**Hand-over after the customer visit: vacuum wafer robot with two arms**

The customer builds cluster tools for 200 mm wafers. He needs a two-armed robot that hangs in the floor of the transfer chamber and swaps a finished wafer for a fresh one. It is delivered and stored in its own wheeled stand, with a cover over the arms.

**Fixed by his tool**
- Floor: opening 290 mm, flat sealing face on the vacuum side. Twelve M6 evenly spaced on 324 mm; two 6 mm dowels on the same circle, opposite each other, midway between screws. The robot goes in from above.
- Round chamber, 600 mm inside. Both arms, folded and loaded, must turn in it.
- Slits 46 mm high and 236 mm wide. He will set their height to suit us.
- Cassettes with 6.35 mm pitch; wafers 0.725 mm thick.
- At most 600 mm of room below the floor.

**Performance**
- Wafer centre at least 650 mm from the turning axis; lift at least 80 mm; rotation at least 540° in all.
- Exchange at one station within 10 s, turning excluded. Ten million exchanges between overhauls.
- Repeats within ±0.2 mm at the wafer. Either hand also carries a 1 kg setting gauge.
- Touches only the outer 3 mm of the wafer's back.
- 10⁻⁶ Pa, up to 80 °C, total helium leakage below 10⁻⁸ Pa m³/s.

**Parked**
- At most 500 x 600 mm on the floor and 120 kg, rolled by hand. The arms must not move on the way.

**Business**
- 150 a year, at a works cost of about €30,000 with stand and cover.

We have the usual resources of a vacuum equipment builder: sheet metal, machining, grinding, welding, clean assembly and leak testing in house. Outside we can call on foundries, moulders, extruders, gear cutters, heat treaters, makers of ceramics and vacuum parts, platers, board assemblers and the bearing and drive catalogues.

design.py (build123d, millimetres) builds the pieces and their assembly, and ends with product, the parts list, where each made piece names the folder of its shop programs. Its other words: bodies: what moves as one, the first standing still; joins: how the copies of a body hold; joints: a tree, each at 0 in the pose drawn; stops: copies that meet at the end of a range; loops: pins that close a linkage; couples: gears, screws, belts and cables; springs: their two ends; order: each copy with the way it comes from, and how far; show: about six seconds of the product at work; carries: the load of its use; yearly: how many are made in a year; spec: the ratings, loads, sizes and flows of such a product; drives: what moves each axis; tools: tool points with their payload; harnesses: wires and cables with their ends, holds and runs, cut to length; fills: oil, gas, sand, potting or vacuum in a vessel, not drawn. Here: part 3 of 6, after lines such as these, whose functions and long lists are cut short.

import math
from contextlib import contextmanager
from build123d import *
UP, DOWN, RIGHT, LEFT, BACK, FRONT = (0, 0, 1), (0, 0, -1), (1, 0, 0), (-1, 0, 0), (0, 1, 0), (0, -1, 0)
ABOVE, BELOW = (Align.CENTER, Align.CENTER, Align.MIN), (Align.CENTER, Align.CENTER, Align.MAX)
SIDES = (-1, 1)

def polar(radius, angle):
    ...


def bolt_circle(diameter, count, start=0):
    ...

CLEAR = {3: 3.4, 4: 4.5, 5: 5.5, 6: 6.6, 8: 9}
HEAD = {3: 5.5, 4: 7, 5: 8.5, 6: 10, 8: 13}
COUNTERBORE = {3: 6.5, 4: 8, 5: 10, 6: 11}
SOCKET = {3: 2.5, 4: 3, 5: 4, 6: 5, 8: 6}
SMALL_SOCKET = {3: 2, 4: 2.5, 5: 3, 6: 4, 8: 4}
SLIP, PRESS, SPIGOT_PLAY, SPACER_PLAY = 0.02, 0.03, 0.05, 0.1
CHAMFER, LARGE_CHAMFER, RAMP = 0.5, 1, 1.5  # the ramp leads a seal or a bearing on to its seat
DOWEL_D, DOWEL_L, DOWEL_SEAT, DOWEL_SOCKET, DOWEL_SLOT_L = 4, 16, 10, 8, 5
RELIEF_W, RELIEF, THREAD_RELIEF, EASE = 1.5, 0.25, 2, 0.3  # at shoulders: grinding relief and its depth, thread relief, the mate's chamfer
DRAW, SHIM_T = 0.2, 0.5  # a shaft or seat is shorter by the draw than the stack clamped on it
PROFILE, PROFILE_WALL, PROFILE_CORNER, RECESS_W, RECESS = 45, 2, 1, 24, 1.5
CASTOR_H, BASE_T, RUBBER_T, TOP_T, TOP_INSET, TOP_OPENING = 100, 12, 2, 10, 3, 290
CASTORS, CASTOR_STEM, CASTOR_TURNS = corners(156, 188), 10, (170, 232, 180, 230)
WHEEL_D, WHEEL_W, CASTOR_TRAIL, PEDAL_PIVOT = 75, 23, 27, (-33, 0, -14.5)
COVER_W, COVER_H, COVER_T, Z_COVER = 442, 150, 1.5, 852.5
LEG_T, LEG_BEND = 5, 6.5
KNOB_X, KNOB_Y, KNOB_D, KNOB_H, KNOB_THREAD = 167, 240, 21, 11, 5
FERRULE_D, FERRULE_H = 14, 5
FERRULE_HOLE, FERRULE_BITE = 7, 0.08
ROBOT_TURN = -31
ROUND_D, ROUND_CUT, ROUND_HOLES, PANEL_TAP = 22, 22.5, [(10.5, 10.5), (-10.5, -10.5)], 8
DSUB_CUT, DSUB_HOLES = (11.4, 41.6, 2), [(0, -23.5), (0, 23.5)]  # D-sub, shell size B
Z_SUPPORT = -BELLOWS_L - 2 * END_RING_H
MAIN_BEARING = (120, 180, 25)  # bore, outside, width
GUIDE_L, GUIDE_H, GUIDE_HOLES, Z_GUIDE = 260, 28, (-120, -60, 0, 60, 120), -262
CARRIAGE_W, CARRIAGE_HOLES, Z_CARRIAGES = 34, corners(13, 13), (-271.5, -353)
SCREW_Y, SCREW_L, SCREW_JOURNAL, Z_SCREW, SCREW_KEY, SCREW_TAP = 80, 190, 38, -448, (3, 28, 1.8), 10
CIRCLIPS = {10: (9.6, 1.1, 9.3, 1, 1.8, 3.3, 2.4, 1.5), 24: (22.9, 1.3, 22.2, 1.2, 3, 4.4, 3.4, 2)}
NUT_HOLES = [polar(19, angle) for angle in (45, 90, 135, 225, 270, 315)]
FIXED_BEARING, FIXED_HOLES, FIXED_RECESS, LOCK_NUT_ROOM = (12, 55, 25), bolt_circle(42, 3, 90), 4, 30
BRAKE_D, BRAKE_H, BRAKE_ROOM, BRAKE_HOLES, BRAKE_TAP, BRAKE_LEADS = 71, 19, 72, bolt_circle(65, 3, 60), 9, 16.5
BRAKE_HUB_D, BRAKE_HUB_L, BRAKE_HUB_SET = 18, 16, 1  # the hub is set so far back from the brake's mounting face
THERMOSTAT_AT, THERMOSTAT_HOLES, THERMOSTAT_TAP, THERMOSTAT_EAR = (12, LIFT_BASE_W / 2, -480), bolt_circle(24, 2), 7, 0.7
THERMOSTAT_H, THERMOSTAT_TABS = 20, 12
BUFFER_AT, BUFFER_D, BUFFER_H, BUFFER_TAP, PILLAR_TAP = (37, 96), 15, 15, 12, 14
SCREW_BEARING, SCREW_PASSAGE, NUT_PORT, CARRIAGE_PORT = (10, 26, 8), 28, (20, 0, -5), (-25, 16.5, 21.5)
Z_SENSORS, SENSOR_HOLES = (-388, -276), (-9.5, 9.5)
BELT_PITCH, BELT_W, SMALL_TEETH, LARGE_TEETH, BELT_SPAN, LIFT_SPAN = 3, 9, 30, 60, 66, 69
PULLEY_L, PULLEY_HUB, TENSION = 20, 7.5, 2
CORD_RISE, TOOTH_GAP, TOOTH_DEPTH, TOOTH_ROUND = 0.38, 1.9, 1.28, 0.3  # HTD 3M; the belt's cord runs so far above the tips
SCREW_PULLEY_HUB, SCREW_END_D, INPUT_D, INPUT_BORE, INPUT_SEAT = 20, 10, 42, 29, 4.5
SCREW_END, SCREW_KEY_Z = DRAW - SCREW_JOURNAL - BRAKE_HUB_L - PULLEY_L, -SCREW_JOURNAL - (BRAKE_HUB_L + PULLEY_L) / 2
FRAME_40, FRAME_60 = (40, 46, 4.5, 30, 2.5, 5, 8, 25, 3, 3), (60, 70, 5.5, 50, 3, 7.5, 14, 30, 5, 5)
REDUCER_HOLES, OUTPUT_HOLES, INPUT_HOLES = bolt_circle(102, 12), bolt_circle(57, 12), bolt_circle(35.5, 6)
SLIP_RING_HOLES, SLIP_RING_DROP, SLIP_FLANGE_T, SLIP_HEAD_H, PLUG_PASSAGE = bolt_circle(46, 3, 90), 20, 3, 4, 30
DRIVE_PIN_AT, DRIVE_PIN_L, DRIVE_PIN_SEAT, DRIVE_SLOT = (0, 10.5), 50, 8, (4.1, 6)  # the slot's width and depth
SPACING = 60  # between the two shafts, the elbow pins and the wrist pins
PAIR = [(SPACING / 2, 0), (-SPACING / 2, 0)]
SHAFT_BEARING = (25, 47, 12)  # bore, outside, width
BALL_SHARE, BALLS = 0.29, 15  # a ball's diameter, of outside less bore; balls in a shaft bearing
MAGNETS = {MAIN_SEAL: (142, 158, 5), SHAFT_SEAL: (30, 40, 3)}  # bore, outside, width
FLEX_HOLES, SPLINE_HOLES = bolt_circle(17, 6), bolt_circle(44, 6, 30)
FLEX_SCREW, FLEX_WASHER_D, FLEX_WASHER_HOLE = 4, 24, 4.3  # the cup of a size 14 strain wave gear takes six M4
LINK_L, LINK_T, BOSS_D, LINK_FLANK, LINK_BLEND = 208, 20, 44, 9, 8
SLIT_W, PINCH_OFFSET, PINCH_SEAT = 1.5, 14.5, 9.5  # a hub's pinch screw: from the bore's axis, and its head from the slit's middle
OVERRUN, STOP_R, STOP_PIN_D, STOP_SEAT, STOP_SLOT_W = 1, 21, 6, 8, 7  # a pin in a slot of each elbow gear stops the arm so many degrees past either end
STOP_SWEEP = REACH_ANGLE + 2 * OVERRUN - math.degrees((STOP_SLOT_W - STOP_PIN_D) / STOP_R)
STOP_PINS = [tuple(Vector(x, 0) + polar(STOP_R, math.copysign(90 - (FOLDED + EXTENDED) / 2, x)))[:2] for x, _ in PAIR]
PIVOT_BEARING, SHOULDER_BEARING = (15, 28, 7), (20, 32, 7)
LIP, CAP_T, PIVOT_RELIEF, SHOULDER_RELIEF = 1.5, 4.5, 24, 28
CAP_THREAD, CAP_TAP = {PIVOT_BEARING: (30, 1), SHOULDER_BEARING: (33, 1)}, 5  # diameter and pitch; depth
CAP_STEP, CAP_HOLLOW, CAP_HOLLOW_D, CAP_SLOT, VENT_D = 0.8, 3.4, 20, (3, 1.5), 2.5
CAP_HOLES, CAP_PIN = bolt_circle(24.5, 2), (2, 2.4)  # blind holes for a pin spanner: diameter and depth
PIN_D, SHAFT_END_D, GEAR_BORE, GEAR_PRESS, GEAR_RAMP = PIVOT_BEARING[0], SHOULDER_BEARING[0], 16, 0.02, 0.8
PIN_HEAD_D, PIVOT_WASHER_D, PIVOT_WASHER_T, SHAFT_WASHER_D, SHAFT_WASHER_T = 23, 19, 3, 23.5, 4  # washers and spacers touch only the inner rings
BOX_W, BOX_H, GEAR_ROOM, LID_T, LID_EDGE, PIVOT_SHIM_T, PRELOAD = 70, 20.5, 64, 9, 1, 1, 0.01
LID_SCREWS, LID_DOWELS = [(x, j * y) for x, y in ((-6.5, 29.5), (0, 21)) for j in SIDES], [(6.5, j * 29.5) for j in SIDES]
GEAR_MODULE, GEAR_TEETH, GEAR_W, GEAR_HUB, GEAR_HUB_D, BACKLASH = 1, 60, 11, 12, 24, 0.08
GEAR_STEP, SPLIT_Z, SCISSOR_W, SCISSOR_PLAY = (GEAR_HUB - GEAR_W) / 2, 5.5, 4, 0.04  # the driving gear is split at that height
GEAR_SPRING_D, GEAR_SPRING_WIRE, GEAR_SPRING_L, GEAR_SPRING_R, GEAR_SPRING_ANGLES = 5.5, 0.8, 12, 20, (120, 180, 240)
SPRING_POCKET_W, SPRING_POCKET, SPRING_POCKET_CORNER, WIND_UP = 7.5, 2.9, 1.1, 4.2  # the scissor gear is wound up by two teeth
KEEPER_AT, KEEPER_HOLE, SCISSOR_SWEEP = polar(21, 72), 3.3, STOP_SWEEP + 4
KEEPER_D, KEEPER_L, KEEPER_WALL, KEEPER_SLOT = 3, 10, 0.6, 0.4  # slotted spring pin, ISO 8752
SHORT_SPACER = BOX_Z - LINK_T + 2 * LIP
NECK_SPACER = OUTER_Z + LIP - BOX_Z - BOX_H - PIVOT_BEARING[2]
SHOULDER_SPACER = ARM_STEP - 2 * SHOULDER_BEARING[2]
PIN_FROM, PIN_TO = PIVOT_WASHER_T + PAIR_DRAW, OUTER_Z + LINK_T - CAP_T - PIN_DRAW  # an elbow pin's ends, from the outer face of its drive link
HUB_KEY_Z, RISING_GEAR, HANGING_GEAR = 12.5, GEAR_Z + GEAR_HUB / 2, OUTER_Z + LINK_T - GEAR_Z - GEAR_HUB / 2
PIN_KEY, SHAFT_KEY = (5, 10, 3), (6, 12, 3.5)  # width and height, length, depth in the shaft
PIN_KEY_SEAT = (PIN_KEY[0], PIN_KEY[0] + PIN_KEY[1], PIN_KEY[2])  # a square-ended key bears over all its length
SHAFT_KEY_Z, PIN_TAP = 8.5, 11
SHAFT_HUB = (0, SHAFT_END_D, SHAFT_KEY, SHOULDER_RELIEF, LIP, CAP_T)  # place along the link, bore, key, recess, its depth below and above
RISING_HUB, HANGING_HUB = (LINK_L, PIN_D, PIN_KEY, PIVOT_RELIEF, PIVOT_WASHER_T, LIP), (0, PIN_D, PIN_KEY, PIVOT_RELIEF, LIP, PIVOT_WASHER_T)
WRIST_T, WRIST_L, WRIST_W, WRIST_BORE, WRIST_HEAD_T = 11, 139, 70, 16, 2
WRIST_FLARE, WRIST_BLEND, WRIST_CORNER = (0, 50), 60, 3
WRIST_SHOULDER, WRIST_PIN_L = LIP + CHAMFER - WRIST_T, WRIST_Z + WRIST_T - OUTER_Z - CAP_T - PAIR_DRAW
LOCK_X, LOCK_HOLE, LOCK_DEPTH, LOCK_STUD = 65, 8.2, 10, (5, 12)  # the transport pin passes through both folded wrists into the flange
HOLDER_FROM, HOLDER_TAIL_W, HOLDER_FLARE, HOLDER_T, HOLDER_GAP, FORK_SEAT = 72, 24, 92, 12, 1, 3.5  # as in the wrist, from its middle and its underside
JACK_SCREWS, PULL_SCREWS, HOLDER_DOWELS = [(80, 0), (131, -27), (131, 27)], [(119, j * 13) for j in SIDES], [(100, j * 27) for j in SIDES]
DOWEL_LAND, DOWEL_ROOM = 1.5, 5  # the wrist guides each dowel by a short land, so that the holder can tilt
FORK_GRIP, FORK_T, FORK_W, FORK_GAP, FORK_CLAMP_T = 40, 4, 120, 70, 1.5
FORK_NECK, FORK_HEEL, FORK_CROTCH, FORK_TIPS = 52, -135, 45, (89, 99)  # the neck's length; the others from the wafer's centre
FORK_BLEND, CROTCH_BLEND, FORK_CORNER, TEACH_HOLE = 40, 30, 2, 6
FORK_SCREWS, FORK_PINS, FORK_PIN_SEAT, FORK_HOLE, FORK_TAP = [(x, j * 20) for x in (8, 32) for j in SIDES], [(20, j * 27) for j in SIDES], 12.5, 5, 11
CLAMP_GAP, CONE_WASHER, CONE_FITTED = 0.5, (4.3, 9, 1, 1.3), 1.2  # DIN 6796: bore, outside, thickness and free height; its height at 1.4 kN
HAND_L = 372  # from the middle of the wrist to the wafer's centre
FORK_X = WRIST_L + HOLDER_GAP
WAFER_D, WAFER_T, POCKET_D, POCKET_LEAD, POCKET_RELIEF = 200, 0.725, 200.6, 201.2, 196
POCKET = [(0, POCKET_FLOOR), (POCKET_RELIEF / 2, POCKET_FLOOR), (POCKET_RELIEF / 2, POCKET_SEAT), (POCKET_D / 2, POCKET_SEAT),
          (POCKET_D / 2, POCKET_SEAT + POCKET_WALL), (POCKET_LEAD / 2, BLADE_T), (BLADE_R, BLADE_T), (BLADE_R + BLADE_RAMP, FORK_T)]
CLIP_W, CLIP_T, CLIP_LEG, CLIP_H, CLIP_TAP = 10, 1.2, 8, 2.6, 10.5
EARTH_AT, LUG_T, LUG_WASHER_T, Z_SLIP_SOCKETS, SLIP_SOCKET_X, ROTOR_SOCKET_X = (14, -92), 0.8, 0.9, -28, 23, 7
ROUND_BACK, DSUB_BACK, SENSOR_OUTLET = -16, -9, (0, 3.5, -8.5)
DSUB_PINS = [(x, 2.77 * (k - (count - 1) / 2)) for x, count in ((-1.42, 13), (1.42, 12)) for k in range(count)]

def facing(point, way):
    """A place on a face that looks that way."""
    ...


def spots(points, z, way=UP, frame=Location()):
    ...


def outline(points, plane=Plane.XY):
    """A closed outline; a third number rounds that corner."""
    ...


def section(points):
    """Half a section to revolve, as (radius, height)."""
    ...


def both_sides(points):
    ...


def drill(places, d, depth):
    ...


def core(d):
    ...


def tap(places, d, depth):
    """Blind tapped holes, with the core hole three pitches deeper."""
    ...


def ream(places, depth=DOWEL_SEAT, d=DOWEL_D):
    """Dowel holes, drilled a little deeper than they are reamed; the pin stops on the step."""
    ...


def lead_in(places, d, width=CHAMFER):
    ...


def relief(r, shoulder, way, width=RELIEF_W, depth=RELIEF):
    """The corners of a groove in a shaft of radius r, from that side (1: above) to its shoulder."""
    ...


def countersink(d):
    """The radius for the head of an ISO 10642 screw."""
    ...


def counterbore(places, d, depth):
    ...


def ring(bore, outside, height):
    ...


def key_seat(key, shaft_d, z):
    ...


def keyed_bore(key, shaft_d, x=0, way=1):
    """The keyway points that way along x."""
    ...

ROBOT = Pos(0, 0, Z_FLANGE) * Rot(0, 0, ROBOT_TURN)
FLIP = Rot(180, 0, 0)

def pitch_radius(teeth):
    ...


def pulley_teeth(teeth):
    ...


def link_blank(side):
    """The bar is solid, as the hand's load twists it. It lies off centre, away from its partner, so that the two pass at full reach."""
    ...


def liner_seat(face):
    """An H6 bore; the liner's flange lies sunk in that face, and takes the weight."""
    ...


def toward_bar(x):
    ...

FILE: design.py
def pinch_seat(hub):
    """Where the head of that hub's pinch screw bears, on the side away from the partner link."""
    x, *_, under, over = hub
    return facing((x - toward_bar(x) * PINCH_OFFSET, -PINCH_SEAT, (under + LINK_T - over) / 2), FRONT)


def clamp_hub(hub):
    """A slit H7 bore between two recesses. An M6 screw draws it shut on the dry shaft, where it holds 35 N m; the key sets the angle."""
    (x, bore, key, recess, under, over), seat = hub, pinch_seat(hub)
    extrude(keyed_bore(key, bore, x, toward_bar(x)), LINK_T, mode=Mode.SUBTRACT)
    for mouth, depth in ((Pos(x, 0) * FLIP, under), (Pos(x, 0, LINK_T), over)):
        drill([mouth], recess, depth)
        lead_in([mouth * Pos(0, 0, -depth)], bore, EASE)
    drill([seat * FLIP], COUNTERBORE[6], BOSS_D)
    drill([seat], CLEAR[6], PINCH_SEAT)
    drill([seat], 6, BOSS_D)
    with Locations((x - toward_bar(x) * BOSS_D / 2, 0)):
        Box(BOSS_D, SLIT_W, LINK_T, align=ABOVE, mode=Mode.SUBTRACT)


def make_inner_drive_link():
    with BuildPart() as link:
        add(link_blank(1))
        clamp_hub(SHAFT_HUB)
        clamp_hub(RISING_HUB)
    return link.part


def make_inner_follower_link():
    with BuildPart() as link:
        add(link_blank(-1))
        liner_seat(FLIP)
        liner_seat(Pos(LINK_L, 0, LINK_T))
    return link.part


def make_outer_drive_link():
    with BuildPart() as link:
        add(link_blank(1))
        clamp_hub(HANGING_HUB)
        liner_seat(Pos(LINK_L, 0, LINK_T))
    return link.part


def make_outer_follower_link():
    with BuildPart() as link:
        add(link_blank(-1))
        liner_seat(FLIP)
        liner_seat(Pos(LINK_L, 0, LINK_T))
    return link.part


def cap_blank(d, pitch):
    with BuildPart() as cap:
        Cylinder(d / 2, CAP_T, align=ABOVE)
        chamfer(cap.edges().filter_by(GeomType.CIRCLE), 0.6 * pitch)
    return cap.part


def make_pivot_cap():
    """M30 x 1. A closed cup, so that nothing drops from a pivot on to a wafer; the pivot vents at its other end."""
    with BuildPart() as cap:
        add(cap_blank(*CAP_THREAD[PIVOT_BEARING]))
        drill([FLIP], PIVOT_RELIEF, CAP_STEP)
        drill([FLIP], CAP_HOLLOW_D, CAP_HOLLOW)
        drill(spots(CAP_HOLES, CAP_T), *CAP_PIN)
    return cap.part


def make_shoulder_cap():
    """M33 x 1, open for the shaft."""
    with BuildPart() as cap:
        add(cap_blank(*CAP_THREAD[SHOULDER_BEARING]))
        Hole(SHOULDER_RELIEF / 2)
        with Locations((0, 0, CAP_T)):
            Box(BOSS_D, *CAP_SLOT, align=BELOW, mode=Mode.SUBTRACT)  # spanner slots
    return cap.part


def end_washer(outside, thickness, screw):
    with BuildPart() as washer:
        Cylinder(outside / 2, thickness, align=ABOVE)
        with Locations((0, 0, thickness)):
            CounterSinkHole(CLEAR[screw] / 2, countersink(screw), counter_sink_angle=90)
    return washer.part


def make_pivot_washer():
    return end_washer(PIVOT_WASHER_D, PIVOT_WASHER_T, 4)


def make_shaft_washer():
    return end_washer(SHAFT_WASHER_D, SHAFT_WASHER_T, 6)


def make_short_spacer():
    return ring(PIN_D + SPACER_PLAY, PIVOT_WASHER_D, SHORT_SPACER)


def make_neck_spacer():
    """Ground to suit the rings under it, so that the two outer links lie level."""
    return ring(PIN_D + SPACER_PLAY, PIVOT_WASHER_D, NECK_SPACER)


def make_shoulder_spacer():
    """Ground to suit the hub or the rings under it, so that the upper arm's inner links lie level."""
    return ring(SHAFT_END_D + SPACER_PLAY, SHAFT_WASHER_D, SHOULDER_SPACER)


def make_pivot_shim():
    """Ground to the room that a gear and its two bearings leave under the elbow lid, plus the preload; drawn for rings of full width."""
    return ring(PIVOT_RELIEF - 1, PIVOT_BEARING[1] - 2 * SPACER_PLAY, PIVOT_SHIM_T + PRELOAD)


def elbow_pin(gear):
    """A drive link is clamped on its lower end, a gear is pressed on the seat at that height, and a follower link turns on its upper end."""
    r, seat, half = (PIN_D - SLIP) / 2, (GEAR_BORE + GEAR_PRESS) / 2, (GEAR_HUB - DRAW) / 2
    with BuildPart() as pin:
        revolve(section([(0, PIN_FROM), (r - CHAMFER, PIN_FROM), (r, PIN_FROM + CHAMFER), (r, gear - half), (seat, gear - half + GEAR_RAMP),
                         (seat, gear + half - GEAR_RAMP), (r, gear + half), (r, PIN_TO - CHAMFER), (r - CHAMFER, PIN_TO), (0, PIN_TO)]), Axis.Z)
        for z in (HUB_KEY_Z, gear):
            extrude(key_seat(PIN_KEY_SEAT, PIN_D, z), 4, mode=Mode.SUBTRACT)
        tap([Pos(0, 0, PIN_FROM) * FLIP, Pos(0, 0, PIN_TO)], 4, PIN_TAP)
    return pin.part


def make_rising_pin():
    return elbow_pin(RISING_GEAR)


def make_hanging_pin():
    return elbow_pin(HANGING_GEAR)


def make_wrist_pin():
    """Pressed into the wrist from above; its screw clamps wrist, spacer and inner rings under the head, whose top is z = 0."""
    r, seat, head, shoulder, end = (PIN_D - SLIP) / 2, (WRIST_BORE + PRESS) / 2, PIN_HEAD_D / 2, WRIST_SHOULDER, -WRIST_PIN_L
    with BuildPart() as pin:
        revolve(section([(0, 0), (head, 0), (head, -WRIST_HEAD_T), *relief(seat, -WRIST_HEAD_T, -1, 1)[::-1], (seat, shoulder + 1), (seat - EASE, shoulder),
                         *relief(r, shoulder, -1, 1)[::-1], (r, end + CHAMFER), (r - CHAMFER, end), (0, end)]), Axis.Z)
        tap([Pos(0, 0, end) * FLIP], 4, PIN_TAP)
    return pin.part


def gear_tooth():
    """One involute tooth on +x, 20 degrees."""
    pitch = GEAR_MODULE * GEAR_TEETH / 2
    base = pitch * math.cos(math.radians(20))

    def involute(radius):
        angle = math.acos(base / radius)
        return math.degrees(math.tan(angle) - angle)

    half = 90 / GEAR_TEETH - math.degrees(BACKLASH / (4 * pitch)) + involute(pitch)
    flank = [polar(radius, half - involute(radius)) for radius in (pitch - 1.4 * GEAR_MODULE, pitch, pitch + GEAR_MODULE)]
    other = [(x, -y) for x, y in flank]
    with BuildSketch() as tooth:
        with BuildLine():
            ThreePointArc(*other)
            Line(other[-1], flank[-1])
            ThreePointArc(*flank[::-1])
            Line(flank[0], other[0])
        make_face()
    return tooth.sketch


def gear_disc(z, sweep, lead=0):
    """Teeth and the slot for the stop pin. The teeth lie a quarter pitch off the keyway, so that two gears mesh with their links in step;
    lead turns them that way by half the backlash."""
    with BuildSketch(Plane.XY.offset(z)) as disc:
        Circle(GEAR_MODULE * (GEAR_TEETH / 2 - 1.25))
        with PolarLocations(0, GEAR_TEETH, 90 / GEAR_TEETH + lead * math.degrees(BACKLASH / (GEAR_MODULE * GEAR_TEETH))):
            add(gear_tooth())
        with BuildLine(mode=Mode.PRIVATE):
            track = CenterArc((0, 0), STOP_R, -sweep / 2, sweep)
        SlotArc(track, STOP_SLOT_W, mode=Mode.SUBTRACT)
    return disc.sketch


def keyed_gear(width, hub, lead=0, way=1):
    """Pressed on its pin, where it holds 40 N m; the key, which points that way along x, times it to the link."""
    with BuildPart() as gear:
        extrude(gear_disc(GEAR_STEP, STOP_SWEEP, lead), width)
        Cylinder(hub / 2, GEAR_HUB, align=ABOVE)
        Hole(GEAR_BORE / 2)
        extrude(keyed_bore(PIN_KEY, PIN_D, way=way), GEAR_HUB, mode=Mode.SUBTRACT)
    return gear.part


def make_elbow_gear():
    """The driven gear: harder than its mates and of another steel, against galling; the teeth run in PFPE vacuum grease."""
    return keyed_gear(GEAR_W, GEAR_HUB_D)


def spring_places(way=0):
    """The springs' middles, with y along them; or those of the pockets that run on that way past their ends."""
    return [Rot(0, 0, angle) * Pos(GEAR_SPRING_R, way * WIND_UP / 2) for angle in GEAR_SPRING_ANGLES]


def spring_pockets(z, way):
    with BuildSketch(Plane.XY.offset(z)) as pockets:
        with Locations(*spring_places(way)):
            RectangleRounded(SPRING_POCKET_W, GEAR_SPRING_L + WIND_UP, SPRING_POCKET_CORNER)
    return pockets.sketch


def make_driving_gear():
    """Three springs, half in it and half in the scissor gear on its hub, press the two on opposite flanks of the driven gear with 1.5 N m."""
    groove, slot = CIRCLIPS[GEAR_HUB_D][:2]
    with BuildPart() as gear:
        add(keyed_gear(SPLIT_Z - GEAR_STEP, GEAR_HUB_D - SCISSOR_PLAY, lead=-1, way=-1))
        extrude(spring_pockets(SPLIT_Z, 1), -SPRING_POCKET, mode=Mode.SUBTRACT)
        drill([Pos(*KEEPER_AT, SPLIT_Z)], KEEPER_D, SPLIT_Z)
        with Locations((0, 0, SPLIT_Z + SCISSOR_W)):
            add(ring(groove, GEAR_HUB_D, slot), mode=Mode.SUBTRACT)
    return gear.part


def make_scissor_gear():
    """A pin of the driving gear stands loosely in its hole, and keeps the springs wound until the gears mesh."""
    with BuildPart() as gear:
        extrude(gear_disc(0, SCISSOR_SWEEP, 1), SCISSOR_W)
        Hole(GEAR_HUB_D / 2)
        extrude(spring_pockets(0, -1), SPRING_POCKET, mode=Mode.SUBTRACT)
        drill([Pos(*KEEPER_AT, SCISSOR_W)], KEEPER_HOLE, SCISSOR_W)
    return gear.part


def make_gear_spring():
    """A compression spring, drawn as a tube of its fitted length"""
    return ring(GEAR_SPRING_D - 2 * GEAR_SPRING_WIRE, GEAR_SPRING_D, GEAR_SPRING_L)


def make_elbow_box():
    """Box and lid grow with heat as the bearings and gears do, so that preload, fits and centres hold to 80 C."""
    with BuildPart() as box:
        with BuildSketch():
            SlotCenterToCenter(SPACING, BOX_W)
        extrude(amount=BOX_H)
        with BuildSketch(Plane.XY.offset(BOX_H)) as room:
            with Locations(*PAIR):
                Circle(GEAR_ROOM / 2)
            fillet(room.vertices().filter_by_position(Axis.X, -1, 1), 1)
        extrude(amount=-GEAR_HUB, mode=Mode.SUBTRACT)
        drill(spots(PAIR, BOX_H), PIVOT_BEARING[1], BOX_H - LIP)
        lead_in(spots(PAIR, BOX_H - GEAR_HUB), PIVOT_BEARING[1])
        drill(spots(PAIR, BOX_H), PIVOT_RELIEF, BOX_H)
        tap(spots(LID_SCREWS, BOX_H), 3, 9)
        ream(spots(LID_DOWELS, BOX_H))
        ream(spots(STOP_PINS, BOX_H - GEAR_HUB), STOP_SEAT, STOP_PIN_D)
        drill(spots(LID_DOWELS + LID_SCREWS, BOX_H), VENT_D, BOX_H)  # vents
    return box.part


def make_elbow_lid():
    """A shim under each lip sets the preload of that pin's two bearings."""
    with BuildPart() as lid:
        with BuildSketch():
            SlotCenterToCenter(SPACING, BOX_W)
        extrude(amount=LID_T)
        chamfer(lid.edges().group_by(Axis.Z)[-1], LID_EDGE)
        drill(spots(PAIR, 0, DOWN), PIVOT_BEARING[1], PIVOT_BEARING[2] + PIVOT_SHIM_T)
        lead_in(spots(PAIR, 0, DOWN), PIVOT_BEARING[1])
        drill(spots(PAIR, LID_T), PIVOT_RELIEF, LID_T)
        counterbore(spots(LID_SCREWS, LID_T), 3, LID_T)
        drill(spots(LID_DOWELS, LID_T), DOWEL_D + SLIP, LID_T)
    return lid.part


def make_wrist():
    """The fork's holder hangs under it: two dowels locate it, and two screws pull it against three jack screws, which set pitch and roll."""
    r, half, tail, (narrow, wide) = BOSS_D / 2, WRIST_W / 2, -(SPACING + BOSS_D) / 2, WRIST_FLARE
    with BuildPart() as wrist:
        extrude(outline(both_sides([(tail, r, r - 1), (narrow, r, WRIST_BLEND), (wide, half, WRIST_BLEND), (WRIST_L, half, WRIST_CORNER)])), WRIST_T)
        drill(spots(PAIR, WRIST_T), WRIST_BORE, WRIST_T)
        drill(spots(PAIR, WRIST_T), PIVOT_RELIEF, WRIST_HEAD_T)
        drill(spots(PAIR, 0, DOWN), PIVOT_RELIEF, LIP)
        lead_in(spots(PAIR, WRIST_T - WRIST_HEAD_T), WRIST_BORE, EASE)
        drill(spots(JACK_SCREWS, WRIST_T), 6, WRIST_T)
        counterbore(spots(PULL_SCREWS, WRIST_T), 5, WRIST_T)
        drill(spots(HOLDER_DOWELS, WRIST_T), DOWEL_D + SLIP, WRIST_T)
        drill(spots(HOLDER_DOWELS, WRIST_T), DOWEL_ROOM, WRIST_T - DOWEL_LAND)
        drill([Pos(LOCK_X, 0, WRIST_T)], LOCK_HOLE, WRIST_T)
    return wrist.part


def make_fork_holder():
    """Its tail lies under the wrist; the fork lies on the raised seat, over a dowel and a diamond pin. All holes run through, to vent."""
    half, under, seat = WRIST_W / 2, -HOLDER_GAP - HOLDER_T, Pos(FORK_X, 0, FORK_SEAT)
    plan = [(HOLDER_FROM, HOLDER_TAIL_W / 2), (HOLDER_FLARE, half), (FORK_X + FORK_GRIP, half)]
    dowels, pins, screws = spots(HOLDER_DOWELS, -HOLDER_GAP), spots(FORK_PINS, 0, frame=seat), spots(FORK_SCREWS, 0, frame=seat)
    with BuildPart() as holder:
        extrude(outline(both_sides([(x, y, WRIST_CORNER) for x, y in plan]), Plane.XY.offset(under)), FORK_SEAT - under)
        with Locations((FORK_X, 0, -HOLDER_GAP)):
            Box(FORK_X, WRIST_W, WRIST_T, align=(Align.MAX, Align.CENTER, Align.MIN), mode=Mode.SUBTRACT)
        drill(spots(PULL_SCREWS, -HOLDER_GAP), 5, HOLDER_T)
        ream(dowels)
        ream(pins, FORK_PIN_SEAT)
        drill(dowels + pins, DOWEL_D - 0.2, FORK_SEAT - under)
        tap(screws, 4, FORK_TAP)
        drill(screws, core(4), FORK_SEAT - under)
    return holder.part


def make_fork():
    """Wafer pocket 200: the wafer lies on a ledge under its rim, inside a lead-in. Of three lift pins, one rises between the tines and two beside the blade."""
    centre, root, half, gap = HAND_L - FORK_X, WRIST_W / 2, FORK_W / 2, FORK_GAP / 2
    with BuildPart() as fork:
        neck = [(-centre, root, FORK_CORNER), (FORK_NECK - centre, root, FORK_BLEND), (FORK_HEEL, half, FORK_BLEND)]
        tine = [(FORK_TIPS[0], half, 2 * FORK_CORNER), (FORK_TIPS[1], gap, FORK_CORNER), (FORK_CROTCH, gap, CROTCH_BLEND)]
        extrude(outline(both_sides(neck + tine)), FORK_T)
        revolve(section(POCKET + [(0, FORK_T)]), Axis.Z, mode=Mode.SUBTRACT)
        Hole(TEACH_HOLE / 2)  # the stations are taught by it
        drill(spots(FORK_SCREWS, FORK_T, frame=Pos(-centre, 0)), FORK_HOLE, FORK_T)
        drill(spots(FORK_PINS, FORK_T, frame=Pos(-centre, 0)), DOWEL_D + SLIP, FORK_T)
    return fork.part


def make_fork_clamp():
    """Spreads the force of four conical spring washers over the ground ceramic."""
    with BuildPart() as clamp:
        extrude(outline(both_sides([(CLAMP_GAP, WRIST_W / 2, FORK_CORNER), (FORK_GRIP, WRIST_W / 2, WRIST_CORNER)])), FORK_CLAMP_T)
        drill(spots(FORK_SCREWS, FORK_CLAMP_T), CLEAR[4], FORK_CLAMP_T)
        drill(spots(FORK_PINS, FORK_CLAMP_T), VENT_D, FORK_CLAMP_T)  # vents
    return clamp.part


# ---- Standard parts
def hex_socket(across, z):
    with BuildSketch(Plane.XY.offset(z)) as sketch:
        RegularPolygon(across / 2, 6, major_radius=False)
    return sketch.sketch


def shank(d, length):
    tip = min(0.12 * d, 0.6)
    return [(0, -length), (d / 2 - tip, -length), (d / 2, tip - length)]


def make_cap_screw(d, length):
    r = HEAD[d] / 2
    with BuildPart() as screw:
        revolve(section(shank(d, length) + [(d / 2, 0), (r, 0), (r, 0.9 * d), (0.9 * r, d), (0, d)]), Axis.Z)
        extrude(hex_socket(SOCKET[d], d), -0.55 * d, mode=Mode.SUBTRACT)
    return screw.part


def make_button_screw(d, length):
    with BuildPart() as screw:
        revolve(section(shank(d, length) + [(d / 2, 0), (0.95 * d, 0), (0.95 * d, 0.08 * d), (0.75 * d, 0.4 * d, 0.8 * d), (0.4 * d, 0.55 * d), (0, 0.55 * d)]), Axis.Z)
        extrude(hex_socket(SMALL_SOCKET[d], 0.55 * d), -0.35 * d, mode=Mode.SUBTRACT)
    return screw.part


def make_countersunk_screw(d, length):
    with BuildPart() as screw:
        revolve(section(shank(d, length) + [(d / 2, -0.62 * d), (countersink(d), 0), (0, 0)]), Axis.Z)
        extrude(hex_socket(SMALL_SOCKET[d], 0), -0.44 * d, mode=Mode.SUBTRACT)
    return screw.part


def vented(screw):
    """Drilled along its axis, so that the blind hole under it is pumped out."""
    with BuildPart() as part:
        add(screw)
        Hole(0.6)
    return part.part


def make_grease_nipple(d, across):
    """The M6 nipple's head fits a DIN 71412 coupler; the carriages' nipple has the same form."""
    r, k = d / 2, d / 6
    head = [(3, 3), (2.45, 4.4), (2.45, 5.8), (3.25, 6.8), (3.25, 7.9), (1.6, 10.5), (1, 10.5), (1, 10), (0, 10)]
    with BuildPart() as nipple:
        revolve(section(shank(d, d - 0.5) + [(r, 0)] + [(k * u, k * v) for u, v in head]), Axis.Z)
        extrude(hex_socket(across, 0), r)
        drill([Pos(0, 0, r)], 0.4 * d, 2 * d)
    return nipple.part

def make_set_screw(d, length):
    with BuildPart() as screw:
        revolve(section(shank(d, length) + [(d / 2, 0), (0, 0)]), Axis.Z)
        extrude(hex_socket(d / 2, 0), -d / 2, mode=Mode.SUBTRACT)
    return screw.part


def make_low_head_screw():
    with BuildPart() as screw:
        revolve(section(shank(8, 12) + [(4, 0), (6.5, 0), (6.5, 1.5, 0.5), (0, 1.5)]), Axis.Z)
        extrude(hex_socket(SMALL_SOCKET[8], 1.5), -4, mode=Mode.SUBTRACT)
    return screw.part


def make_thumb_screw():
    """Captive: its neck slides in the lip of the ferrule."""
    r, rim, neck = KNOB_THREAD / 2, KNOB_D / 2, 0.38 * KNOB_THREAD
    with BuildPart() as screw:
        head = [(rim, FERRULE_H), (rim, FERRULE_H + 3), (5, KNOB_H, 12), (0, KNOB_H)]
        revolve(section(shank(KNOB_THREAD, COVER_T + LEG_T) + [(r, -COVER_T), (neck, -COVER_T), (neck, FERRULE_H)] + head), Axis.Z)
        with Locations((0, 0, FERRULE_H)):
            with PolarLocations(rim + 0.3, 24):
                Cylinder(0.7, 5, align=ABOVE, mode=Mode.SUBTRACT)
    return screw.part


def make_thumb_screw_ferrule():
    with BuildPart() as ferrule:
        Cylinder(FERRULE_D / 2, FERRULE_H, align=ABOVE)
        Cylinder((FERRULE_HOLE + FERRULE_BITE) / 2, COVER_T, align=BELOW)
        Hole(0.4 * KNOB_THREAD)
        drill([Pos(0, 0, FERRULE_H - 0.8)], KNOB_THREAD + 0.2, FERRULE_H + COVER_T)
    return ferrule.part


def make_knurled_nut():
    with BuildPart() as nut:
        Cylinder(5, 6.5, align=ABOVE)
        with Locations((0, 0, 6.5)):
            Cylinder(10, 5, align=ABOVE)
        Hole(LOCK_STUD[0] / 2)
    return nut.part


def make_insert_nut(d, across, height, top):
    r = across / 2
    with BuildPart() as nut:
        extrude(hex_socket(across, 0), top)
        collar = [(0.94 * r, height), (0.8 * r, top), (d / 2, top)]
        revolve(section([(d / 2, 0), (r, 0), (1.2 * r, 0.15 * height), (1.2 * r, 0.85 * height), (r, height)] + collar), Axis.Z, mode=Mode.INTERSECT)
    return nut.part


def make_washer(bore, outside, thickness):
    return ring(bore, outside, thickness)


def make_conical_washer(bore, outside, thickness, height):
    """Drawn free."""
    with BuildPart() as washer:
        revolve(section([(outside / 2, 0), (outside / 2, thickness), (bore / 2, height), (bore / 2, height - thickness)]), Axis.Z)
    return washer.part


def make_rivet_nut():
    with BuildPart() as nut:
        revolve(section([(2.8, RECESS), (5, RECESS), (5, 0), (3.5, 0), (3.5, -11.6), (3.1, -12), (2.5, -12), (2.5, -6.5), (2.8, -6.5)]), Axis.Z)
    return nut.part


def make_lock_nut(d, outside, height):
    with BuildPart() as nut:
        add(ring(d, outside, height))
        chamfer(nut.edges().filter_by(GeomType.CIRCLE).group_by(SortBy.RADIUS)[-1], 0.15 * height)
        with PolarLocations(outside / 2, 4):
            Box(4, 0.14 * outside, height, align=ABOVE, mode=Mode.SUBTRACT)
    return nut.part


def make_standoff(height, stud, d=3, across=5):
    with BuildPart() as standoff:
        extrude(hex_socket(across, 0), height)
        Cylinder(d / 2, stud, align=BELOW)
        drill([Pos(0, 0, height)], d, 0.7 * height)
    return standoff.part


def make_nut(d, across, height):
    with BuildPart() as nut:
        extrude(hex_socket(across, 0), height)
        Hole(d / 2)
    return nut.part


def make_clinch_stud(d, length):
    """Its head lies flush in the sheet."""
    with BuildPart() as part:
        Cylinder(d / 2, length, align=ABOVE)
        chamfer(part.edges().sort_by(Axis.Z)[-1], 0.12 * d)
    return part.part


def make_dowel(d, length=DOWEL_L):
    with BuildPart() as dowel:
        Cylinder(d / 2, length, align=ABOVE)
        chamfer(dowel.edges().filter_by(GeomType.CIRCLE), 0.3)
    return dowel.part


def make_diamond_pin():
    """Its head bears along x only."""
    with BuildPart() as pin:
        add(make_dowel(DOWEL_D))
        with BuildSketch(Plane.XY.offset(FORK_PIN_SEAT)):
            Circle(DOWEL_D)
            add(outline([(2.9, 0), (0, 1.65), (-2.9, 0), (0, -1.65)]), mode=Mode.SUBTRACT)
        extrude(amount=DOWEL_L, mode=Mode.SUBTRACT)
    return pin.part


def make_keeper_pin():
    with BuildPart() as pin:
        add(make_dowel(KEEPER_D, KEEPER_L))
        Hole(KEEPER_D / 2 - KEEPER_WALL)
        with Locations((KEEPER_D / 2, 0)):
            Box(KEEPER_D, KEEPER_SLOT, KEEPER_L, align=ABOVE, mode=Mode.SUBTRACT)
    return pin.part


def make_magnet(seal):
    return ring(*MAGNETS[seal])


def make_key(key):
    with BuildPart() as part:
        with BuildSketch(Plane.YZ):
            SlotOverall(key[1], key[0], rotation=90)
        extrude(amount=key[0])
    return part.part


def make_square_key(key):
    with BuildPart() as part:
        Box(key[0], key[0], key[1], align=(Align.MIN, Align.CENTER, Align.CENTER))
    return part.part


def make_o_ring(bore, cord):
    with BuildPart() as o_ring:
        Torus((bore + cord) / 2, cord / 2)
    return o_ring.part


def make_circlip(shaft):
    """Drawn free; it springs open on the floor of its groove."""
    bore, thickness, back, lug, gap, hole = CIRCLIPS[shaft][2:]
    r = bore / 2
    eyes = math.degrees(math.asin((gap / 2 + hole) / (r + lug - hole)))
    with BuildPart() as clip:
        with BuildSketch():
            Rectangle(gap + 4 * hole, r + lug, align=(Align.CENTER, Align.MAX))
            Circle(r + lug, mode=Mode.INTERSECT)
            with Locations((0, 0.2 * back)):
                Circle(r + 0.8 * back)
            Circle(r, mode=Mode.SUBTRACT)
            Rectangle(gap, r + lug, align=(Align.CENTER, Align.MAX), mode=Mode.SUBTRACT)
            with Locations(*[polar(r + lug - hole, eyes * i - 90) for i in SIDES]):
                Circle(hole / 2, mode=Mode.SUBTRACT)
        extrude(amount=thickness)
    return clip.part


def make_inner_ring(bore, outside, width):
    return ring(bore, bore + 0.32 * (outside - bore), width)


def make_outer_ring(bore, outside, width):
    with BuildPart() as outer:
        add(ring(bore + 0.32 * (outside - bore) + 0.1, outside, width))
        drill([FLIP, Pos(0, 0, width)], outside - 0.32 * (outside - bore), 0.3)  # shields
    return outer.part


def roller_ring(edge, gap):
    """A ring from its seat at the diameter edge to the crossed rollers, which are drawn as one ridge."""
    width, roller = MAIN_BEARING[2], 6.7
    r, middle = 148.5 / 2 + gap, width / 2
    with BuildPart() as part:
        revolve(section([(edge / 2, 0, 0.6), (r, 0), (r, middle - roller), (r + roller - gap / 2, middle), (r, middle + roller), (r, width), (edge / 2, width, 0.6)]), Axis.Z)
    return part.part


def make_main_bearing_inner():
    return roller_ring(MAIN_BEARING[0], -0.1)


def make_main_bearing_outer():
    with BuildPart() as outer:
        add(roller_ring(MAIN_BEARING[1], 0.1))
        with Locations((0, 0, MAIN_BEARING[2] / 2 - 1.5)):
            add(ring(MAIN_BEARING[1] - 3, MAIN_BEARING[1], 3), mode=Mode.SUBTRACT)  # grease groove
        drill([facing((i * MAIN_BEARING[1] / 2, 0, MAIN_BEARING[2] / 2), (i, 0, 0)) for i in SIDES], 2, 12)
    return outer.part


def make_shaft_bearing_inner():
    bore, outside, width = SHAFT_BEARING
    mean, ball = (bore + outside) / 4, BALL_SHARE * (outside - bore)
    with BuildPart() as inner:
        add(ring(bore, 2 * mean - 0.6 * ball, width))
        chamfer(inner.edges().filter_by(GeomType.CIRCLE).group_by(SortBy.RADIUS)[0], 0.6)
        with Locations((0, 0, 0.07 * width)):
            add(ring(2 * mean - 0.24 * ball, 2 * mean + 0.24 * ball, 0.86 * width))  # cage
        with Locations((0, 0, width / 2)):
            with PolarLocations(mean, BALLS):
                Sphere(ball / 2)
    return inner.part


def make_angular_inner(bore, outside, width):
    """The balls are drawn as one ridge."""
    mean, ball = (bore + outside) / 4, BALL_SHARE * (outside - bore)
    with BuildPart() as inner:
        add(ring(bore, 2 * mean - 0.6 * ball, width))
        with Locations((0, 0, width / 2)):
            Torus(mean, ball / 2)
    return inner.part


def make_angular_outer(bore, outside, width):
    """Its back, with the high shoulder, lies at z = 0."""
    mean, ball = (bore + outside) / 4, BALL_SHARE * (outside - bore)
    back, front = mean + 0.2 * ball, mean + 0.47 * ball
    with BuildPart() as outer:
        with BuildSketch(Plane.XZ):
            add(outline([(back, 0), (outside / 2, 0), (outside / 2, width), (front, width), (front, width / 2), (back, width / 2)]))
            with Locations((mean, width / 2)):
                Circle(0.52 * ball, mode=Mode.SUBTRACT)
        revolve(axis=Axis.Z)
        chamfer(outer.edges().filter_by(GeomType.CIRCLE).group_by(SortBy.RADIUS)[-1], 0.05 * width)
    return outer.part


def motor_sockets(frame, length):
    """The mouths of the power socket and the encoder socket."""
    return [Plane((0, 0.65 * frame[0], z), RIGHT, BACK).location for z in (-0.4 * length, 0.45 * (frame[0] - 4) - length)]


def make_motor_case(frame, length):
    square, bolts, hole, spigot, spigot_h, flange, shaft = frame[:7]
    encoder = square - 4
    with BuildPart() as case:
        Box(square, square, length - 0.3 * encoder, align=BELOW)
        chamfer(case.edges().filter_by(Axis.Z), 0.06 * square)
        with Locations((0, 0, 0.3 * encoder - length)):
            Box(encoder, encoder, 0.3 * encoder, align=BELOW)
        with Locations((0, 0, -flange)):
            with PolarLocations(bolts / 2 + hole, 4, 45):
                Box(4 * hole, 2 * hole, length, align=BELOW, mode=Mode.SUBTRACT)  # room for the screws
        Cylinder(spigot / 2, spigot_h, align=ABOVE)
        drill(spots(bolt_circle(bolts, 4, 45), 0), hole, flange)
        with Locations(*motor_sockets(frame, length)):
            Box(0.3 * square, 0.22 * encoder, 0.3 * square, align=BELOW)
        drill([Pos(0, 0, spigot_h)], shaft + 0.2, spigot_h + 0.8 * length)
    return case.part


def make_motor_shaft(frame, length):
    d, out, key, thread = frame[6:]
    with BuildPart() as shaft:
        with Locations((0, 0, out)):
            Cylinder(d / 2, out + 0.75 * length, align=BELOW)
        chamfer(shaft.edges().group_by(Axis.Z)[-1], 0.04 * d)
        with Locations((0, d / 2 + 0.4 * key, 0.58 * out)):
            Box(key, d / 2, 0.6 * out, align=(Align.CENTER, Align.MAX, Align.CENTER))
        drill([Pos(0, 0, out)], thread, 2 * thread)
    return shaft.part


def make_circular_spline():
    with BuildPart() as spline:
        add(ring(35.6, 50, 6))
        drill(spots(SPLINE_HOLES, 6), 3.5, 6)
    return spline.part


def make_flexspline():
    with BuildPart() as cup:
        revolve(section([(5.5, -18.5), (11.5, -18.5), (11.5, -18.3), (16, -18.3), (17.45, -16.8), (17.45, -0.4), (17.65, 0), (17.65, 6),
                         (17, 6), (17, -16.6), (15.7, -17.85), (11.5, -17.85), (11.5, -15.5), (5.5, -15.5)]), Axis.Z)
        drill(spots(FLEX_HOLES, -15.5), CLEAR[FLEX_SCREW], 3)
    return cup.part


def make_wave_generator():
    with BuildPart() as plug:
        revolve(section([(4, 0), (16.9, 0), (16.9, 5.7), (15.6, 5.7), (15.6, 4), (13.6, 4), (13.6, 5.7), (7.3, 5.7), (7.3, 10), (4, 10)]), Axis.Z)
        Box(3, 5.4, 10, align=(Align.CENTER, Align.MIN, Align.MIN), mode=Mode.SUBTRACT)
        drill([facing((7.3, 0, 8), RIGHT)], 3, 4)
    return plug.part


def make_turn_reducer_case():
    with BuildPart() as case:
        revolve(section([(17.95, -27.5), (44.2, -27.5), (45, -26.7), (45, 0), (57.5, 0), (57.5, 9), (45, 9), (45, 19.2), (44.2, 20),
                         (38.45, 20), (38.45, 2), (17.95, 2)]), Axis.Z)
        drill(spots(REDUCER_HOLES, 9), 4.5, 9)
    return case.part


def make_turn_reducer_output():
    with BuildPart() as output:
        revolve(section([(17.95, 2.3), (38, 2.3), (38, 20.5), (37.5, 21), (20, 21), (20, 20), (17.95, 20)]), Axis.Z)
        drill(spots(OUTPUT_HOLES, 21), 4, 6)
    return output.part


def make_turn_reducer_input():
    bore, r = INPUT_BORE / 2, (INPUT_D - SPIGOT_PLAY) / 2
    with BuildPart() as shaft:
        revolve(section([(bore, -33.5), (r, -33.5), (r, -27.9), (17.5, -27.9), (17.5, 22), (bore, 22)]), Axis.Z)
        drill(spots(INPUT_HOLES, -33.5, DOWN), 3, 4.5)
    return shaft.part


def make_ball_screw():
    end, r, (groove, slot) = SCREW_END, (SCREW_END_D - SLIP) / 2, CIRCLIPS[SCREW_BEARING[0]][:2]
    with BuildPart() as screw:
        revolve(section([(0, end), (r - CHAMFER, end), (r, end + CHAMFER), (r, -SCREW_JOURNAL), (6, -SCREW_JOURNAL), (6, 0), (8, 0), (8, SCREW_L - 0.8),
                         (7.2, SCREW_L), (5, SCREW_L), (5, SCREW_L + 10.5), (4.5, SCREW_L + 11), (0, SCREW_L + 11)]), Axis.Z)
        extrude(key_seat(SCREW_KEY, SCREW_END_D, SCREW_KEY_Z), 3, mode=Mode.SUBTRACT)
        tap([Pos(0, 0, end) * FLIP], 4, SCREW_TAP)
        with Locations((0, 0, SCREW_L + SCREW_BEARING[2])):
            add(ring(groove, SCREW_BEARING[0], slot), mode=Mode.SUBTRACT)
    return screw.part


def make_ball_nut():
    with BuildPart() as nut:
        Cylinder(24, 10, align=BELOW)
        Box(40, 48, 10, align=BELOW, mode=Mode.INTERSECT)
        Cylinder(14, 50, align=BELOW)
        Hole(8)
        drill(spots(NUT_HOLES, 0), 5.5, 10)
        drill([facing(NUT_PORT, RIGHT)], 6, 8)  # grease port
        drill([facing(NUT_PORT, RIGHT)], 3, 14)
    return nut.part


def make_fixed_support_case():
    _, outside, width = FIXED_BEARING
    with BuildPart() as case:
        add(ring(25.1, outside, width))
        chamfer(case.edges().filter_by(GeomType.CIRCLE).group_by(SortBy.RADIUS)[-1], 0.6)
        drill([FLIP, Pos(0, 0, width)], 31, 0.3)  # seals
        drill(spots(FIXED_HOLES, width), 6.8, width)
    return case.part


def make_fixed_support_inner():
    return ring(FIXED_BEARING[0], 25, FIXED_BEARING[2])


def make_brake_case():
    """Friction flange, armature and magnet, drawn as one; z = 0 is the mounting face."""
    r = BRAKE_D / 2
    with BuildPart() as case:
        revolve(section([(12, 0), (r, 0), (r, BRAKE_H, 0.5), (12, BRAKE_H), (12, 6.1), (28, 6.1), (28, 2), (12, 2)]), Axis.Z)
        drill(spots(BRAKE_HOLES, BRAKE_H), CLEAR[3], BRAKE_H)
    return case.part


def make_brake_rotor():
    with BuildPart() as rotor:
        with Locations((0, 0, BRAKE_HUB_SET)):
            Cylinder(BRAKE_HUB_D / 2, BRAKE_HUB_L, align=ABOVE)
        with Locations((0, 0, 2.05)):
            Cylinder(27, 4, align=ABOVE)  # friction disc
        extrude(keyed_bore(SCREW_KEY, SCREW_END_D), BRAKE_H, mode=Mode.SUBTRACT)
    return rotor.part


def guide_section(play):
    w, waist = 7.5 + play, 5.5 + play
    half = [(w, -play), (w, 6.8), (waist, 8.7), (waist, 10.2), (w, 12), (w, 14.2 + play), (w - 0.8, 15 + play)]
    return outline(half + [(-y, z) for y, z in half[::-1]], Plane.YZ)


def make_guide_rail():
    with BuildPart() as rail:
        extrude(guide_section(0), GUIDE_L / 2, both=True)
        with Locations(*[(x, 0, 15) for x in GUIDE_HOLES]):
            CounterBoreHole(2.25, 3.75, 5.3)
    return rail.part


def make_guide_carriage():
    with BuildPart() as carriage:
        with Locations((0, 0, 4.3)):
            Box(39.4, CARRIAGE_W, GUIDE_H - 4.3, align=ABOVE)
            Box(61.4, 33, 22.5, align=ABOVE)  # end caps with wipers
        extrude(guide_section(0.15), 31, both=True, mode=Mode.SUBTRACT)
        drill(spots(CARRIAGE_HOLES, GUIDE_H), 4, 5)
        drill([facing(CARRIAGE_PORT, BACK)], 4, 5)  # grease port
    return carriage.part


def make_motor_pulley():
    """Its two flanges guide the belt."""
    bore, key, hub = FRAME_60[6], FRAME_60[8], 24
    with BuildPart() as pulley:
        extrude(pulley_teeth(SMALL_TEETH), PULLEY_L - PULLEY_HUB)
        with Locations((0, 0, PULLEY_HUB), (0, 0, PULLEY_L - 1)):
            Cylinder(16, 1, align=ABOVE)
        Cylinder(hub / 2, PULLEY_HUB, align=ABOVE)
        Hole(bore / 2)
        Box(key, bore / 2 + 0.46 * key, PULLEY_L, align=(Align.CENTER, Align.MIN, Align.MIN), mode=Mode.SUBTRACT)
        drill([facing((hub / 2, 0, PULLEY_HUB / 2), RIGHT)], 4, hub / 2)
    return pulley.part


def belt_loop(span, offset):
    """The outline that lies so far outside the pitch line; the large pulley is at the origin."""
    large, small = pitch_radius(LARGE_TEETH) + offset, pitch_radius(SMALL_TEETH) + offset
    angle = math.degrees(math.acos((large - small) / span))
    (x0, y0), (x1, y1) = polar(large, angle), polar(small, angle)
    with BuildSketch() as loop:
        with BuildLine():
            ThreePointArc((x0, y0), (-large, 0), (x0, -y0))
            Line((x0, -y0), (span + x1, -y1))
            ThreePointArc((span + x1, -y1), (span + small, 0), (span + x1, y1))
            Line((span + x1, y1), (x0, y0))
        make_face()
    return loop.sketch


def make_belt(span):
    """Drawn to the land between its teeth."""
    with BuildPart() as belt:
        extrude(belt_loop(span, 0.8), BELT_W / 2, both=True)
        extrude(belt_loop(span, -CORD_RISE), BELT_W / 2, both=True, mode=Mode.SUBTRACT)
    return belt.part


def make_buffer():
    with BuildPart() as buffer:
        Cylinder(BUFFER_D / 2, BUFFER_H, align=ABOVE)
        fillet(buffer.edges().group_by(Axis.Z)[-1], 1.5)
        Cylinder(2, 10, align=BELOW)
    return buffer.part


def make_slip_ring_case():
    with BuildPart() as case:
        revolve(section([(15.1, 0), (28, 0), (28, -SLIP_FLANGE_T), (17.5, -SLIP_FLANGE_T), (17.5, -60), (0, -60), (0, -57), (9.05, -57), (9.05, -14), (6.05, -14),
                         (6.05, -7), (15.1, -7)]), Axis.Z)
        with Locations((0, 0, Z_SLIP_SOCKETS)):
            with PolarLocations(SLIP_SOCKET_X, 2):
                Box(8, 9, 18, align=(Align.MAX, Align.CENTER, Align.CENTER))  # power and signal sockets
        drill(spots(SLIP_RING_HOLES, 0), CLEAR[4], SLIP_FLANGE_T)
    return case.part


def make_slip_ring_rotor():
    """Its head holds a power socket and a signal socket, and has a hole for the drive pin."""
    with BuildPart() as rotor:
        revolve(section([(0, -56.8), (9, -56.8), (9, -14.05), (6, -14.05), (6, -7), (15, -7), (15, SLIP_HEAD_H), (0, SLIP_HEAD_H)]), Axis.Z)
        drill([Pos(*DRIVE_PIN_AT, SLIP_HEAD_H)], DOWEL_D, DRIVE_PIN_SEAT)
    return rotor.part


def make_slot_sensor():
    with BuildPart() as sensor:
        half = [(12.7, 0), (12.7, 6), (6.5, 6), (6.5, 16), (2.5, 16), (2.5, 6.5)]
        extrude(outline(half + [(-x, y) for x, y in half[::-1]]), 3.5, both=True)
        with Locations(SENSOR_OUTLET):
            Box(8, 4, 5, align=ABOVE)  # boot of the leads
        drill([facing((x, 6, 0), BACK) for x in SENSOR_HOLES], 3.2, 6)
    return sensor.part


def make_thermostat():
    """Its cap lies on z = 0; a bracket with two ears holds it down."""
    with BuildPart() as switch:
        revolve(section([(0, 0), (8.5, 0), (8.5, 2.1), (7.5, 2.1), (7.5, 11, 0.4), (0, 11)]), Axis.Z)
        extrude(outline([(21, 0, 4), (0, 10.5, 9), (-21, 0, 4), (0, -10.5, 9)]), THERMOSTAT_EAR)
        drill(spots(THERMOSTAT_HOLES, THERMOSTAT_EAR), CLEAR[3], THERMOSTAT_EAR)
        with PolarLocations(THERMOSTAT_TABS / 2, 2):
            Box(0.8, 6.3, THERMOSTAT_H, align=ABOVE)
    return switch.part


def make_round_socket(pins):
    """Fitted from behind; z = 0 is the back of the panel."""
    with BuildPart() as socket:
        with BuildSketch():
            RectangleRounded(27, 27, 3)
        extrude(amount=-3.5)
        revolve(section([(0, ROUND_BACK), (10, ROUND_BACK), (10, 0), (ROUND_D / 2, 0), (ROUND_D / 2, 7.5, 0.6), (8.5, 7.5), (8.5, 0.5), (0, 0.5)]), Axis.Z)
        with Locations(*pins):
            Cylinder(0.5, 6, align=ABOVE)
        with Locations((0, 8.4)):
            Box(2, 1.6, 7, align=ABOVE)  # key
        drill(spots(ROUND_HOLES, 0), 3, 3.5)
    return socket.part


def make_dsub():
    with BuildPart() as socket:
        with BuildSketch():
            RectangleRounded(12.5, 53, 1)
        extrude(amount=1)
        with BuildSketch():
            RectangleRounded(10.8, 41, 2)
        extrude(amount=DSUB_BACK)
        extrude(outline(both_sides([(-4.5, 19.8, 2.5), (4.5, 18.2, 2.5)])), 7)
        extrude(outline(both_sides([(-4, 19.2, 2), (4, 17.8, 2)]), Plane.XY.offset(1)), 6, mode=Mode.SUBTRACT)
        with Locations(*DSUB_PINS):
            Cylinder(0.5, 6, align=ABOVE)
        drill(spots(DSUB_HOLES, 1), 3.1, 1)
    return socket.part


def clip_eye(d):
    return CLIP_LEG + d / 2, CLIP_T + d / 2


def make_cable_clip(d):
    """A P-clip, drawn closed; its screw stands at the origin."""
    x, z = clip_eye(d)
    with BuildPart() as clip:
        with BuildSketch(Plane.XZ):
            with Locations((-CLIP_W / 2, CLIP_H / 2)):
                Rectangle(x + CLIP_W / 2, CLIP_H, align=(Align.MIN, Align.CENTER))
            with Locations((x, z)):
                Circle(z)
                Circle(d / 2, mode=Mode.SUBTRACT)
            with Locations((x, CLIP_H / 2)):
                Rectangle(x + CLIP_W, CLIP_H - 2 * CLIP_T, align=(Align.MAX, Align.CENTER), mode=Mode.SUBTRACT)
        extrude(amount=CLIP_W / 2, both=True)
        Hole(2.2)
    return clip.part


def make_castor_stem():
    """Threaded stem, spanner flats, race and king pin"""
    r = CASTOR_STEM / 2
    with BuildPart() as stem:
        revolve(section([(0, BASE_T), (r - 1, BASE_T), (r, BASE_T - 1), (r, -3), (15.5, -3), (18.4, -5.6), (4, -5.6), (4, -12.2), (5.8, -12.2), (3.6, -14), (0, -14)]), Axis.Z)
        extrude(hex_socket(24, 0), -3)
    return stem.part


def make_castor_fork():
    axle = Pos(-CASTOR_TRAIL, 0, WHEEL_D / 2 - CASTOR_H) * Rot(90, 0, 0)
    with BuildPart() as fork:
        with BuildSketch(Plane.YZ):
            with Locations((0, -10 - CASTOR_H)):
                RectangleRounded(29, 2 * CASTOR_H, 5)
                RectangleRounded(25, 2 * CASTOR_H - 4, 3, mode=Mode.SUBTRACT)
        extrude(amount=WHEEL_D, both=True)
        extrude(outline([(20, -9), (20, -20, 6), (-34, -82, 8), (-39, -9)], Plane.XZ), WHEEL_D, both=True, mode=Mode.INTERSECT)
        with Locations((-20 - WHEEL_D / 2, 0, -10)):
            Box(WHEEL_D, 25, 12, mode=Mode.SUBTRACT)  # the crown is open above the pedal
        with Locations((0, 0, -10)):
            Cone(20, 18.4, 4, align=ABOVE)
        drill([Pos(0, 0, 0)], 8.2, 14)
        with Locations(axle):
            Cylinder(3, 38.6)
        for side in SIDES:
            with BuildSketch(Plane(axle).offset(side * 14.5)):
                RegularPolygon(4.8, 6, major_radius=False)
            extrude(amount=side * 3.9)
        with Locations(Pos(PEDAL_PIVOT) * Rot(90, 0, 0)):
            Cylinder(2.5, 31)
    return fork.part


def make_castor_wheel():
    with BuildPart() as wheel:
        axle = Pos(-CASTOR_TRAIL, 0, WHEEL_D / 2 - CASTOR_H) * Rot(90, 0, 0)
        with Locations(axle):
            Cylinder(WHEEL_D / 2, WHEEL_W)
        fillet(wheel.edges().filter_by(GeomType.CIRCLE), 3.2)
        drill([axle * turn * Pos(0, 0, WHEEL_W / 2) for turn in (Location(), FLIP)], 33, 6)
        with Locations(axle):
            Cylinder(7.4, 24.6)
            Cylinder(3.1, 25, mode=Mode.SUBTRACT)
    return wheel.part


def make_castor_pedal():
    x, _, z = PEDAL_PIVOT
    with BuildPart() as pedal:
        extrude(outline([(x, z + 3.5), (x - 9, z - 0.7), (x - 52, z - 3.8, 1), (x - 52, z - 6.4, 1), (x - 9, z - 3.3), (x, z - 3.5)], Plane.XZ), 12.1, both=True)
        with Locations(Pos(PEDAL_PIVOT) * Rot(90, 0, 0)):
            Cylinder(4, 24.2)
            Cylinder(2.6, 25, mode=Mode.SUBTRACT)
    return pedal.part


def make_wafer():
    with BuildPart() as wafer:
        Cylinder(WAFER_D / 2, WAFER_T, align=ABOVE)
        with Locations(Pos(WAFER_D / 2 - 1, 0) * Rot(0, 0, -45)):
            Box(3, 3, WAFER_T, align=Align.MIN, mode=Mode.SUBTRACT)  # notch
    return wafer.part


# ---- Assembly, in the fitter's order: each step gives the copies their places, their body and their way in
PLACES, BODIES, JOINS, ORDER, HOLDS = {}, {"frame": []}, [], [], {}
BENCH = [ORDER]
PANEL_WAY = (*polar(1, ROBOT_TURN - 90), 0)
BELLOWS_ENDS = [(ROBOT * FLIP, "frame"), (ROBOT * Pos(0, 0, Z_SUPPORT), "lift")]
